We supply hand tools to electricians and vehicle mechanics, who now carry separate tools to grip, strip, cut and crimp.
We want one pair of long-nose wire stripper pliers that does all four jobs.

1. Volume is 50,000 a year. Aim for a works cost of no more than 12 dollars.
2. It must strip solid copper wire of 22, 20, 18, 16, 14, 12 and 10 AWG (0.64, 0.81, 1.02, 1.29, 1.63, 2.05 and 2.59 mm) without touching the conductor, even under a hard squeeze.
3. It must cut solid 10 AWG copper with no more than 300 N at the middle of the handles. It should last 10,000 cuts of 12 AWG. Soft wire only.
4. It must crimp bare terminal barrels 3.3 to 5.5 mm across and insulated sleeves 4 to 6.5 mm across. These are field repairs; certified crimps are not needed.
5. The nose must reach at least 75 mm ahead of the joint, be no more than 6 mm square at the closed tip, and open at least 40 mm there. It must hold small parts and turn damaged screws and wire nuts.
6. The wrist should stay straight when the nose points forward at chest height, and the hand should not hide the work.
7. Closed, the handles should measure no more than 65 mm across where the fingers pull.
8. A 400 N squeeze at the middle of the handles, with work anywhere in the tool, must leave no permanent bend.
9. It must be no longer than 300 mm end to end and no heavier than 400 g.
10. The hold must be cushioned and stay in place with oily hands. The tool is not for live work.
11. A hand-tool forge will make it. It can harden a piece only once, all through, and has no line for dipping handles.

## Design

**What the hand can give, and what the wire asks**

1. I place the hand's force 110 mm from the pivot. A full squeeze then gives 400 × 110 = 44 N·m. Solid 10 AWG copper has an area of 5.3 mm²; at 200 MPa it shears at about 1,050 N. For 300 N by hand, the wire must lie within 300 × 110 / 1,050 = 31 mm of the pivot. That fixes the order of the stations.

**Four jobs along one pair of levers**

2. From the tip back come the gripping nose, seven stripping notches, a straight cutter, the pivot and the crimper. The usable cutter edge runs from about 28 to 14 mm ahead of the pivot. A crimper between cutter and pivot would take about 17 mm and push the cutter's middle from 21 to 38 mm, where 10 AWG needs about 365 N. A crimper ahead of the notches, 60 mm out, would get only 730 N from a full squeeze. Behind the pivot, 18.5 mm away, it gets 2,380 N.

3. Both handles sweep to the same side, in the plane in which the jaws open. Straight handles would also fit within 300 mm, but they put the hand behind the nose and bend the wrist at chest height. The long handle lies in the palm and the fingers pull the short one. Seen from the pivot, their ends lie about 36° and 50° below the nose line, within the 35 to 55° I aim for. The short one is straight: curved down, so that the fingers pull about 7.5° lower, it would put the span at 79 mm. The long one turns out by 12° beyond the middle of the hand; if it curved on, the grips would touch near their ends.

4. There is no spring, latch or ratchet. The fingers open the tool. This serves the cost aim, and field crimps need no forced full stroke.

**Blades that slide, a nose that does not**

5. Stripping and shearing both need edges that pass each other. Each half is therefore cut to one 5.5 mm layer from the back of the nose to just behind the pivot, and the layers slide like scissors. Elsewhere the head can use its full 11 mm. Each edge passes the centre line by 1 mm.

6. The blade edge has an angle of 60°. Over the 5.5 mm layer its bevel takes 3.2 mm from the jaw's top face; 45° would take 5.5 mm. The jaw needs that steel. With thick work in the tips, a full squeeze gives 44,000 / 99.5 = 442 N there, and 20.5 N·m at the smallest notch, 46 mm further back.

7. Each pair of notches closes to a round hole 0.19 mm larger than its conductor, from 0.83 to 2.78 mm. The largest is nearest the pivot, where the jaw is deepest. The notch flanks flare by 15° each to lead the wire in.

**Keeping a hard squeeze off the copper**

8. The gripping faces fall away by 0.15° behind the tips, so the tips meet first. Two ground lands behind the crimper, 29.5 mm from the pivot, are then 0.03 mm apart. They meet after the tips have bowed by about 0.03 × 99.5 / 29.5 = 0.1 mm and take the rest of the squeeze. Without them the whole squeeze would bow the jaws and close the holes.

9. The nose has 24 cross grooves at 1.2 mm pitch. Behind them, two toothed hollows form an oval about 8 × 4 mm that bites on screw heads and wire nuts.

**Two kinds of terminal**

10. A tooth on the long half drives a bare barrel into a nest 5.8 mm wide on the short half and stops 1.5 mm from its floor. Next to it, two facing hollows close to 2.4 mm on insulated sleeves. The crimper is 6 mm thick, so that it bears on the barrel only.

**The pivot**

11. I choose a shouldered rivet. A plain rivet could clamp the joint as it is set. Here the 9.45 mm shoulder seats on the short half and is 0.03 mm longer than the long half's web, so setting cannot close the gap. Play in the 9.5 mm bore is 0.05 mm.

12. The worst load is work at the cutter's root, 14.4 mm from the pivot: 44,000 / 14.4 + 400 = 3,460 N. On the 7.5 mm tail that is 78 MPa in shear and, with a 1.6 mm arm, 134 MPa in bending, or 190 MPa combined. C10C yields at about 280 MPa. A 6 mm tail would see about 335 MPa.

13. Opening ends at 30°, when a flat on the short half's heel meets the long half's shoulder. The tips are then 2 × 99.5 × sin 15° = 51.5 mm apart.

**Handles within 400 g**

14. Steel handles of the full 17 mm width and 11 mm thickness, 265 mm long together, would weigh 390 g alone. The steel is therefore a slim tang, 10.4 × 8 mm tapering to 8 × 6.4 mm, inside a soft grip 17 × 14.4 mm. The tang swells at its end and has two cross holes, which lock the grip on.

**Making it at 50,000 a year**

- Halves: 42CrMo4, drop forged. A rectangle of 13 mm plate round the long half would weigh about 2.7 kg; dies pay at this volume. The parting plane runs through the middle, with 5° of draft and 13 mm forged thickness for the 11 mm head. Each half has its own dies.
- Joint: the laps are milled, with radii at their ends. Bores and seats are drilled and cut from the open side.
- Teeth, notches and crimper: broached, so all are open toward the inner edge.
- Hardening: once, throughout, to 50 HRC. This is a compromise between edge and jaw.
- Grinding: lap, faces, lands, gripping face and bevel, and the long half's bore and seat. A thin wheel finishes the notch roots after hardening.
- Rivet: cold headed from C10C wire, with a ground shoulder. It stays soft, because its tail must spread from 7.5 to 11 mm.
- Grips: TPE, moulded over the tangs, since handles cannot be dipped here. Two mould pins hold each tang's end and leave two 2.5 mm holes in the grip. The mould needs sprung cheeks to seal on the forged flanks.
- Bought: steel bar, wire, TPE and oil. There are no bought components.

**Putting it together**

1. Finish and degrease both halves.
2. Mould each grip on its tang. This follows hardening, whose heat TPE would not survive.
3. Oil the laps. Lay the short half down, lap face up, and the long half on it.
4. Drop in the rivet until its shoulder seats.
5. Spread the tail into the countersink, flush.
6. Work the joint free, check that the tips meet first, and gauge the holes.

**Check against the brief**

1. Cost: not costed; the forge's prices must be set against the 12 dollars before release. Forging, one hardening, one steel for both halves and no spring or ratchet serve it.
2. Stripping: all seven gauges have 0.19 mm of play when closed. I estimate 0.07 mm left at 400 N; to be tested. Stranded wire needs the next hole up, so stranded 10 AWG has none.
3. Cutting: met by estimate, about 205 N at the cutter's middle against 300 N. At the cutter's front end, a 10 AWG wire clear of the notches lies about 27 mm from the pivot and needs about 260 N, or 295 N if the hand pulls at the short grip's own middle, 97 mm from the pivot. With so little reserve there, the cutting force is to be measured. Edge life over 10,000 cuts of 12 AWG is to be tested: the edges have the body's 50 HRC, where 55 or more would wear better.
4. Crimping: both ranges have a station; crimp strength is to be tested. Large sleeves are closed by feel.
5. Nose: met, with 87 mm reach (at least 75), a tip about 5 mm square (at most 6) and 51.5 mm opening (at least 40). Holding and turning are to be tested. The lands limit the grip on very thin work, to an estimated 70 N on a 0.2 mm strip.
6. Wrist and view: to be tested.
7. Handle span: met, about 64 mm over the grips against 65 mm, taken 110 mm from the pivot on both handles, and at most about 63 mm measured square to the short grip. This leaves only about 28 mm for the fingers there, and about 25 mm near the grips' ends, where the little finger lies; large and gloved hands must try this gap before release. Fully open, the span is about 119 mm, too much for one hand; the buyer must still be asked whether wide openings may take both.
8. 400 N squeeze: the rivet holds, 190 against 280 MPa. So do the tangs: even the full 44 N·m on 10.4 × 8 mm with its rounded edges gives only about 400 MPa. The roots of the smallest notches come close to the steel's yield of about 1,500 MPa by estimate, with almost no reserve; to be tested, and the jaw made deeper there unless a full stress calculation shows more. Forcing the handles apart against the opening stop is a weak spot: its arm can be as short as 2.3 mm, and about 105 N can then yield the rivet; the heel's flat must be redrawn to bear further from the pivot.
9. Length and mass: met, about 261 of 300 mm and 341 of 400 g.
10. Hold: cushioned and locked on; grip with oily hands is to be tested. It gives no electrical insulation.
11. Forge: one hardening and no dipping, as asked. That it can mould TPE round the tangs must still be confirmed.

design.py (build123d, millimetres) builds the pieces and their assembly, and ends with product, the parts list, where each made piece names the folder of its shop programs. Its other words: bodies: what moves as one, the first standing still; joins: how the copies of a body hold; joints: a tree, each at 0 in the pose drawn; holds_by: the pair that keeps a setting, or hand, or load; stops: copies that meet at the end of a range; order: each copy with the way it comes from, and how far; show: about six seconds of the product at work; set: formed after fitting; in_place: wound, tied or threaded where it sits; yearly: how many are made in a year; spec: the ratings, loads, sizes and flows of such a product.

FILE: design.py
"""Long-nose wire stripper pliers with a pistol grip: two forged halves, a rivet and two grips.

Each half is drawn about the pivot with its lap face on z = 0, its boss above and its jaw toward -x, on the -y side.
Its shank is drawn in a frame of its own: u along the crimper's centre line, v toward the thumb rest.
"""
import functools
import math
from typing import NamedTuple

from build123d import *


# Head
HALF = 5.5  # half the thickness, as ground
FORGED = 6.5  # the same as forged
DRAFT = 5
EDGE_R = 2
BOSS_R = 12.7
BOSS = (0, 0, BOSS_R)
SHANK_ANGLE = 17
SHOULDER, SHOULDER_R = 14.2, 1  # u at which the lap ends, and the radius at its foot
OPENING = 30  # until a flat on the heel of the lower boss meets the other half's shoulder
HEEL_REACH, HEEL_R, HEEL_STOCK, HEEL_CHAMFER = 4.5, 3, 1, 1.2
HEEL = (*tuple(Vector(SHOULDER + HEEL_STOCK - HEEL_R, -HEEL_REACH).rotate(Axis.Z, -OPENING))[:2], HEEL_R)

# Nose
TIP = -99.5
NOSE_BACK = -59
RUN_OUT = 3  # radius from the nose down to the lap
JAW_STOCK, STOCK_R = 2.2, 1.5  # forged on the gripping side
JAW_ROOT = -28  # where the jaw's edges begin to round off
THROAT = (-15.5, JAW_STOCK + 3, -3)  # hollow between boss and jaw
NOSE_ROWS = [
    (-101.5, 2.3, 2, 1), (-91, 4, 3.4, 2), (-80.5, 5.4, 4.4, 2.9), (-70, 6.9, 5.1, 3.5), (-59.5, 8.4, 5.6, 3.4), (-49, 9.4, 6.1, 2.9), (-38.5, 10.1, 6.4, 2.5)]
NOSE_SET = 0.15  # degrees by which each gripping face falls away behind the tip, so that the tips meet first
TOOTH_PITCH, TOOTH_DEPTH, TEETH = 1.2, 0.35, 24
OVAL_X, OVAL_LENGTH, OVAL_DEPTH, OVAL_TEETH = -65, 8, 1.6, 7

# Blades
BEVEL_FRONT, BLADE_BACK = NOSE_BACK + 0.5, -BOSS_R - 0.5
RELIEF_X, RELIEF_R, RELIEF_DEPTH = -56.3, 1.5, 0.9  # between nose and blade: the wheels run out here, and it eases the root of the smallest notch
OVERLAP = 1  # each edge passes the centre line by so much
BEVEL = 60  # of blade and notches, on both halves; steeper than 45 to keep the jaw's section
BEVEL_R = 1  # at the bevel's ends
EDGE_BACK = BLADE_BACK - BEVEL_R - 0.2
NOTCHES = [(-53.2, 0.64), (-50.2, 0.81), (-47, 1.02), (-43.5, 1.29), (-39.5, 1.63), (-35, 2.05), (-30, 2.59)]  # x, solid conductor of 22 to 10 AWG
WIRE_PLAY = 0.19  # of the conductor in its closed hole
NOTCH_FLARE = 15  # of each flank, to lead the wire in
ROOT_STOCK, WHEEL_R, RIM = 0.45, 8, 54  # a thin wheel hollows each notch's root to size and leaves a rim of this angle
WHEEL_AXIS = Axis((0, WHEEL_R * math.sin(math.radians(RIM)) - OVERLAP, WHEEL_R * math.cos(math.radians(RIM))), (1, 0, 0))

# Crimper
CRIMP_FRONT, CRIMP_END = 12.2, 35
CRIMP_WALL = 3.6
WEB_HALF = 3  # half the crimper's thickness
CRIMP_R, ROOT_R, LIP = 1.6, 0.5, 0.4  # radii: at the boss, at the foot of the walls, between the nests
BARE_U, NEST_R, CRIMP_HEIGHT = 18.5, 2.9, 1.5  # nest for bare terminals of 22 to 10 AWG
TOOTH_R = 0.8
TOOTH_V = CRIMP_HEIGHT - NEST_R + TOOTH_R
RIDGE_U, STOP_U, CRIMP_BACK = 21.9, 28.9, 30.4
SLEEVE_R, SLEEVE_HEIGHT = 4.5, 2.4  # its two hollows close to an oval
STOP_GAP, STOP_STOCK = 0.03, 0.15  # the ground lands meet just after the tips and take the rest of the squeeze
SLEEVE_STATION = [((RIDGE_U + STOP_U) / 2, SLEEVE_HEIGHT / 2 - SLEEVE_R, -SLEEVE_R), (STOP_U, LIP - STOP_STOCK, LIP), (CRIMP_BACK - LIP, LIP - STOP_STOCK, LIP),
                  (CRIMP_BACK + 1.1, CRIMP_WALL - 1, -1), (CRIMP_END, CRIMP_WALL, 0)]

# Pivot
BORE, TAIL = 9.5, 7.5
PLAY, END_PLAY = 0.05, 0.03
HEAD_D, SEAT_D, SEAT_DEPTH = 12.5, 13.3, 2
SINK_D, LEAD_IN = 11, 0.3

# Handles
MOUTH, MOUTH_ANGLE = 34.2, 30  # both grips end in one plane
GRIP_HALF_WIDTH, GRIP_HALF, GRIP_R, GRIP_DOME = 8.5, 7.2, 5.4, 7
MOUTH_HALF, MOUTH_R, LIP_R = 6.5, 2.6, 0.5
GRIP_DRAFT = 1.5
FLARE = (1, 1, 0.3, 0.05)  # how the mouth blends into the grip, section by section
TANG_ROOT, TANG_NECK, TANG_END = (5.8, 5.8, 2.5), (5.2, 4, 2.8), (4, 3.2, 2.5)  # half width, half thickness, edge radius
TANG_DOME, END_WALL = 4, 3.5
TANG_KNOB = 0.7  # the tang swells at its end and locks the grip on
PIN_D = 2.5  # two pins of the mould hold the tang's end, from below and from the far flank, and leave their holes in the grip
STEP, BLEND = 8, 4  # from section to section; sections over which tang and grip leave the shank's shape


class Half(NamedTuple):
    side: int  # which way the shank turns from the jaw
    shank: list  # arcs of the forged outline: u, v, radius (negative: hollow)
    crimper: list  # arcs of the crimping edge, likewise: the station for bare terminals, the one for insulated ones, the stop
    wall: list  # u and v of the wall beside the crimper, from where it leaves the straight
    handle: tuple  # centre line: start, heading, runs of (length, turn)
    mouth: tuple  # the grip's width to each side at its mouth


LONG = Half(
    -1,
    [BOSS, (15.2, -5.7, -3), (28.6, 1.2, 3), (34.7, 1.9, -3), (38.8, 8.1, 3), (36.9, 15, 6.2), (27.5, 17.8, -3), (11.6, 52.4, -40)],
    [(CRIMP_FRONT + 1, 1.3, -1), (BARE_U - 2, 1.8, -0.5), (BARE_U - 0.4, TOOTH_V, TOOTH_R), (BARE_U + 0.4, TOOTH_V, TOOTH_R), (BARE_U + 2, 1.5, -0.5),
     (RIDGE_U, 2 * LIP, LIP), *SLEEVE_STATION],
    [(CRIMP_BACK, CRIMP_WALL), (CRIMP_END, CRIMP_WALL)],
    ((30, 10.6), 4.3, [(85.3, -46), (66, 12)]),  # turns out beyond the middle of the hand, to leave the little finger room
    (8, 10.7),
)
SHORT = Half(
    1,
    [BOSS, HEEL, (16.2, -4.3, -3), (28.6, 1.2, 3), (34, 6, -3), (33, 14.4, 3), (26.3, 19.6, 6.4), (17.7, 17.6, -2), (6.5, 43.4, -30)],
    [(CRIMP_FRONT + 1, -1, -1), (2 * BARE_U - RIDGE_U, LIP, LIP), (BARE_U, 0, -NEST_R), (RIDGE_U, LIP, LIP), *SLEEVE_STATION],
    [(26.5, CRIMP_WALL), (CRIMP_END, 10.5)],
    ((25.1, 14.7), 33.6, [(128.9, 0)]),  # straight, to keep the span within 65
    (8.9, 8.6),
)


def turned(arcs, half):
    """Arcs or points of the shank's frame, in x and y."""
    return [(*tuple(Vector(u, v).rotate(Axis.Z, half.side * SHANK_ANGLE))[:2], *r) for u, v, *r in arcs]


def belt(arcs):
    """The face inside arcs (x, y, radius) that tangents join, counter-clockwise; a negative radius is hollow, 0 a corner."""
    tangents = []
    for (x0, y0, r0), (x1, y1, r1) in zip(arcs, arcs[1:] + arcs[:1]):
        way = math.atan2(y1 - y0, x1 - x0) - math.asin((r1 - r0) / math.hypot(x1 - x0, y1 - y0))
        out = Vector(math.sin(way), -math.cos(way))
        tangents.append((Vector(x0, y0) + out * r0, Vector(x1, y1) + out * r1))
    edges = []
    for (start, end), (onward, _) in zip(tangents, tangents[1:] + tangents[:1]):
        edges.append(Edge.make_line(start, end))
        if (onward - end).length > 1e-6:
            edges.append(Edge.make_tangent_arc(end, end - start, onward))
    return Face(Wire(edges))


def section(plane, right, left, half, right_r, left_r, draft):
    """A rounded section whose flanks lean in from the parting line."""
    lean = half * math.tan(math.radians(draft))
    with BuildSketch(plane) as sketch:
        Polygon((left, 0), (left - lean, half), (lean - right, half), (-right, 0), (lean - right, -half), (left - lean, -half), align=None)
        for radius, way in ((right_r, -1), (left_r, 1)):
            fillet([v for v in sketch.vertices() if abs(v.Y) > half - 1e-4 and abs(v.X - (left - lean if way > 0 else lean - right)) < 1e-4], radius)
    return sketch.sketch.face()


def stations(half, first, short):
    """Planes across the handle at even steps, from first along its centre line to short of its end."""
    start, heading, runs = half.handle
    length = sum(run for run, _ in runs)
    count, planes = round(length / STEP), []
    for k in range(count + 1):
        rest = first + (length - short - first) * k / count
        point, way = Vector(*start).rotate(Axis.Z, half.side * SHANK_ANGLE), heading + half.side * SHANK_ANGLE
        for run, turn in runs:
            part = min(rest, run)
            bend = turn * part / run
            lean = math.radians(bend / 2)
            chord = part * math.sin(lean) / lean if lean else part
            point = point + Vector(chord, 0).rotate(Axis.Z, way + bend / 2)
            way, rest = way + bend, rest - part
        onward = Vector(1, 0).rotate(Axis.Z, way)
        planes.append(Plane(point, x_dir=Vector(0, 0, 1).cross(onward), z_dir=onward))
    return planes


def mix(a, b, share):
    return a + (b - a) * share


def bar(planes, rows, dome, draft):
    """A smooth bar through rows (right, left, half thickness, edge radius), one on each plane, with a domed end."""
    wires = [section(plane, *row, row[-1], draft).outer_wire() for plane, row in zip(planes, rows)]
    end = wires[-1:]
    for angle in map(math.radians, (20, 40, 58, 73, 85)):
        row = [size * math.cos(angle) ** 0.75 for size in rows[-1]]
        end.append(section(planes[-1].offset(dome * math.sin(angle)), *row, row[-1], draft).outer_wire())
    return Solid.make_loft(wires) + Solid.make_loft(end)


def tang(half):
    planes, rows = stations(half, STEP / 2, END_WALL + TANG_DOME), []
    for k in range(len(planes)):
        neck, along = min(k / BLEND, 1), max(k - BLEND, 0) / (len(planes) - 1 - BLEND)
        width, thick, radius = (mix(mix(a, b, neck * (2 - neck)), c, along) for a, b, c in zip(TANG_ROOT, TANG_NECK, TANG_END))
        rows.append((width, width, thick, radius))
    rows[-1] = [size + TANG_KNOB for size in rows[-1]]
    return bar(planes, rows, TANG_DOME, DRAFT)


def pins(half):
    """Planes on the tang's centre line that face the way the mould's two pins come from."""
    planes = stations(half, STEP / 2, END_WALL + TANG_DOME)
    return [Plane(planes[-4].origin, z_dir=(0, 0, half.side)), Plane(planes[-3].origin, z_dir=planes[-3].x_dir * -half.side)]


def forging(half):
    """Jaw, boss, shank and tang at full thickness."""
    jaw_x, jaw_width = NOSE_ROWS[-1][:2]
    jaw = (jaw_x, (JAW_STOCK - jaw_width) / 2, (JAW_STOCK + jaw_width) / 2)
    outline = belt([jaw, *turned(half.shank, half), BOSS, THROAT])
    with BuildPart() as part:
        extrude(outline, FORGED, both=True, taper=DRAFT)
        fillet([e for face in part.faces().filter_by(Plane.XY) for e in face.edges()], EDGE_R)
        split(bisect_by=Plane.YZ.offset(JAW_ROOT))
        root = part.faces().sort_by(Axis.X)[0]
        nose = [section(Plane.YZ.offset(x), w, JAW_STOCK, h, r, min(r, STOCK_R), DRAFT) for x, w, h, r in NOSE_ROWS]
        loft([*nose, root])
        add(tang(half))
    return part.part


def nose_room(stock=0):
    """What is taken from the gripping side: the tip's end, serrations, the toothed oval, the relief and the blade's edge."""
    clear, groove, points = JAW_STOCK + 2, TOOTH_DEPTH + stock, [(TIP, stock)]
    for k in range(1, TEETH + 1):
        x = TIP + (k + 0.25) * TOOTH_PITCH
        points += [(x - groove, stock), (x, -TOOTH_DEPTH), (x + groove, stock)]
    radius = (OVAL_LENGTH**2 / 4 + OVAL_DEPTH**2) / (2 * OVAL_DEPTH)
    span = math.asin(OVAL_LENGTH / 2 / radius)
    points.append((OVAL_X - OVAL_LENGTH / 2, stock))
    for k in range(1, 2 * OVAL_TEETH):
        angle, reach = span * (k / OVAL_TEETH - 1), radius + k % 2 * TOOTH_DEPTH
        points.append((OVAL_X + reach * math.sin(angle), radius - OVAL_DEPTH - reach * math.cos(angle)))
    points += [(OVAL_X + OVAL_LENGTH / 2, stock), (RELIEF_X, stock)]
    gripping = [(x, y - (x - TIP) * math.tan(math.radians(NOSE_SET))) for x, y in points]
    with BuildSketch() as sketch:
        Polygon((TIP - 3, clear), (TIP - 3, -clear), (TIP, -clear), *gripping, (RELIEF_X, OVERLAP), (EDGE_BACK, OVERLAP), (EDGE_BACK, clear), align=None)
        with Locations((RELIEF_X, RELIEF_R - RELIEF_DEPTH)):
            Circle(RELIEF_R)
    return sketch.sketch.face()


def notch(x, wire):
    """A stripping notch in the lap face, short of its size: a round root, and flanks that flare to beyond the blade's edge."""
    radius, flare, out = (wire + WIRE_PLAY) / 2, math.radians(NOTCH_FLARE), 2 * OVERLAP
    mouth = radius / math.cos(flare) + (out - ROOT_STOCK) * math.tan(flare)
    return belt([(x - mouth, out, 0), (x, ROOT_STOCK, radius), (x + mouth, out, 0)])


def crimp_room(half, arcs):
    """What is taken from the shank's inner side, up to an edge of arcs."""
    corners = [(CRIMP_END, -2 * CRIMP_WALL, 0), (CRIMP_FRONT, -2 * CRIMP_WALL, 0)]
    return belt([(x, y, -r) for x, y, r in turned(arcs + corners, half)][::-1])


def lap_outline(half, inset=0):
    """The lap runs from the back of the nose to the shoulder."""
    front, back, wide = NOSE_BACK + inset, SHOULDER - inset, 2 * BOSS_R
    return belt([(front, wide, 0), (front, -wide, 0), *turned([(back, -wide, 0), (back, wide, 0)], half)])


def machined(half):
    """The forging with its faces, lap, blade, teeth and crimper cut."""
    up_bevel = Vector(0, -1, 0).rotate(Axis.X, -BEVEL)
    with BuildPart() as lap:
        extrude(lap_outline(half), -FORGED)
        fillet(lap.edges().group_by(Axis.Z)[-1].sort_by(Axis.X)[-1], SHOULDER_R)
        fillet(lap.edges().group_by(Axis.Z)[-1].sort_by(Axis.X)[0], RUN_OUT)
    with BuildPart() as relief:  # the crimper is thinner than the shank
        wall = [(CRIMP_FRONT + CRIMP_R, CRIMP_WALL - CRIMP_R, -CRIMP_R), *((u, v, 0) for u, v in half.wall)]
        extrude(Pos(Z=WEB_HALF) * crimp_room(half, wall), FORGED, dir=(0, 0, 1))
        fillet(relief.edges().group_by(Axis.Z)[0], ROOT_R)
        mirror(about=Plane.XY)
    with BuildPart() as part:
        add(forging(half))
        split(bisect_by=Plane.XY.offset(HALF), keep=Keep.BOTTOM)
        split(bisect_by=Plane.XY.offset(-HALF))
        add(lap.part, mode=Mode.SUBTRACT)
        with BuildSketch(Plane((BEVEL_FRONT, OVERLAP, 0), x_dir=(1, 0, 0), z_dir=up_bevel)):  # bevel
            RectangleRounded(BLADE_BACK - BEVEL_FRONT, 2 * FORGED, BEVEL_R, align=Align.MIN)
        extrude(amount=2 * FORGED, both=True, mode=Mode.SUBTRACT)
        extrude(nose_room(), FORGED, both=True, mode=Mode.SUBTRACT)
        extrude([notch(x, wire) for x, wire in NOTCHES], 2 * FORGED, dir=up_bevel, mode=Mode.SUBTRACT)  # they run up the bevel
        with BuildSketch():  # their ground roots, which close to round holes
            for x, wire in NOTCHES:
                with Locations((x, OVERLAP)):
                    SlotCenterToCenter(2 * OVERLAP, wire + WIRE_PLAY, rotation=90)
        revolve(axis=WHEEL_AXIS.reverse(), revolution_arc=60, mode=Mode.SUBTRACT)
        extrude(crimp_room(half, half.crimper), FORGED, both=True, mode=Mode.SUBTRACT)
        add(relief.part, mode=Mode.SUBTRACT)
        with BuildSketch(Plane.XY.rotated((0, 0, half.side * SHANK_ANGLE))), Locations((STOP_U, STOP_GAP / 2)):  # land of the stop
            Rectangle(2 * (CRIMP_END - STOP_U), 1, align=(Align.CENTER, Align.MAX))
        extrude(amount=FORGED, both=True, mode=Mode.SUBTRACT)
        with BuildSketch(*pins(half)):
            Circle(PIN_D / 2)
        extrude(amount=GRIP_HALF_WIDTH, both=True, mode=Mode.SUBTRACT)
    return part.part


@functools.cache
def make_long_half():
    with BuildPart() as part:
        add(machined(LONG))
        with Locations((0, 0, HALF)):
            CounterBoreHole(BORE / 2, SEAT_D / 2, SEAT_DEPTH)
        with Locations((0, 0, HALF - SEAT_DEPTH)):
            CounterSinkHole(BORE / 2, BORE / 2 + LEAD_IN, LEAD_IN + 1, counter_sink_angle=90)
    return part.part


@functools.cache
def make_short_half():
    with BuildPart() as part:
        add(machined(SHORT))
        with BuildSketch(Plane.XZ.rotated((0, 0, SHANK_ANGLE - OPENING)).offset(-HEEL_R)):  # stop flat, chamfered to clear the shoulder's foot
            Polygon((SHOULDER, FORGED), (SHOULDER, HEEL_CHAMFER), (SHOULDER - 2 * HEEL_CHAMFER, -HEEL_CHAMFER),
                    (SHOULDER + HEEL_R, -HEEL_CHAMFER), (SHOULDER + HEEL_R, FORGED), align=None)
        extrude(amount=2 * BOSS_R, mode=Mode.SUBTRACT)
        with Locations((0, 0, HALF)):
            CounterSinkHole(TAIL / 2, SINK_D / 2, counter_sink_angle=90)
    return part.part


def mouth_plane(half):
    way = Vector(1, 0).rotate(Axis.Z, half.side * MOUTH_ANGLE)
    return Plane(way * MOUTH, x_dir=(0, 0, 1), z_dir=way)


def grip_outside(half):
    """The cushion swells from a thin lip on the shank to a full, rounded section."""
    planes, rows = stations(half, 0, GRIP_DOME), []
    for k in range(len(planes)):
        right, left = (mix(GRIP_HALF_WIDTH, wide, FLARE[k] if k < len(FLARE) else 0) for wide in half.mouth)
        swell = math.sin(min(max(k - 1, 0) / BLEND, 1) * math.pi / 2)
        rows.append((right, left, mix(MOUTH_HALF, GRIP_HALF, swell), mix(MOUTH_R, GRIP_R, swell)))
    with BuildPart() as part:
        add(bar(planes, rows, GRIP_DOME, GRIP_DRAFT))
        split(bisect_by=mouth_plane(half))
        fillet(part.faces().filter_by(mouth_plane(half))[0].edges(), LIP_R)
    return part.part


def grip(half, steel):
    with BuildPart() as part:
        add(grip_outside(half))
        add(steel, mode=Mode.SUBTRACT)
        with BuildSketch(*pins(half)):
            Circle(PIN_D / 2)
        extrude(amount=2 * GRIP_HALF_WIDTH, mode=Mode.SUBTRACT)
    return part.part


def make_long_grip():
    return grip(LONG, make_long_half())


def make_short_grip():
    return grip(SHORT, make_short_half())


def make_rivet():
    """As set: the shoulder seats on the short half, the tail fills its countersink."""
    under_head = HALF - SEAT_DEPTH + END_PLAY
    with BuildPart() as part:
        with BuildSketch(Plane.XZ) as sketch:
            Polygon((0, -HALF), (SINK_D / 2, -HALF), (TAIL / 2, (SINK_D - TAIL) / 2 - HALF), (TAIL / 2, 0), ((BORE - PLAY) / 2, 0),
                    ((BORE - PLAY) / 2, under_head), (HEAD_D / 2, under_head), (HEAD_D / 2, HALF), (0, HALF), align=None)
            fillet(sketch.vertices().group_by(Axis.Y)[-1].sort_by(Axis.X)[-1], 0.3)
        revolve()
    return part.part


PIVOT = (0, 0, GRIP_HALF)

if __name__ == "__main__":
    assembly = Compound(children=[
        Location(PIVOT, (180, 0, 0)) * make_short_half(),  # Short half-1
        Location(PIVOT, (180, 0, 0)) * make_short_grip(),  # Short grip-1
        Location(PIVOT) * make_long_half(),  # Long half-1
        Location(PIVOT) * make_long_grip(),  # Long grip-1
        Location(PIVOT) * make_rivet(),  # Rivet-1
    ])

STEEL = {"material": "alloy steel 42CrMo4", "finish": "steel"}
GRIP = {"material": "TPE", "finish": "#2a2a2d rubber"}
product = {
    "name": "Long-nose wire stripper pliers",
    "yearly": 50000,
    "pieces": {
        "Short half": {"folder": "short_half", **STEEL},
        "Long half": {"folder": "long_half", **STEEL},
        "Short grip": {"folder": "short_grip", **GRIP},
        "Long grip": {"folder": "long_grip", **GRIP},
        "Rivet": {"folder": "rivet", "material": "cold-heading steel C10C", "finish": "steel", "set": True},  # its tail is spun over
    },
    "bodies": {"short": ["Short half-1", "Short grip-1", "Rivet-1"], "long": ["Long half-1", "Long grip-1"]},
    "joins": [
        ["Short grip-1", "Short half-1", "overmould"], ["Long grip-1", "Long half-1", "overmould"],  # locked on by the tangs' knobs and cross holes
        ["Rivet-1", "Short half-1", "stake"],
    ],
    "joints": [{"name": "open", "type": "hinge", "on": "short", "moves": "long", "at": PIVOT, "axis": [0, 0, 1], "range": [0, OPENING], "holds_by": "hand"}],
    "stops": [{"joint": "open", "at": angle, "between": ["Long half-1", "Short half-1"]} for angle in (0, OPENING)],
    "order": [
        {"put": ["Short half-1"]},
        {"put": ["Short grip-1"], "in_place": "poured"},  # formed in place: the melt is injected round the tang
        {"group": "long", "steps": [{"put": ["Long half-1"]}, {"put": ["Long grip-1"], "in_place": "poured"}]},
        {"put": ["@long"], "from": [0, 0, 1], "travel": 20},
        {"put": ["Rivet-1"], "from": [0, 0, 1], "travel": 15},
    ],
    "show": [{"move": {"open": angle}, "seconds": seconds} for angle, seconds in ((OPENING, 1.6), (0, 1.4), (12, 1), (0, 0.8), (12, 0.7), (0, 0.6))],
    "spec": {"size": [242, 136, 2 * GRIP_HALF], "grams": 341, "loads": [{"joint": "open", "newtons": 400}]},  # a full squeeze, 110 from the pivot
}
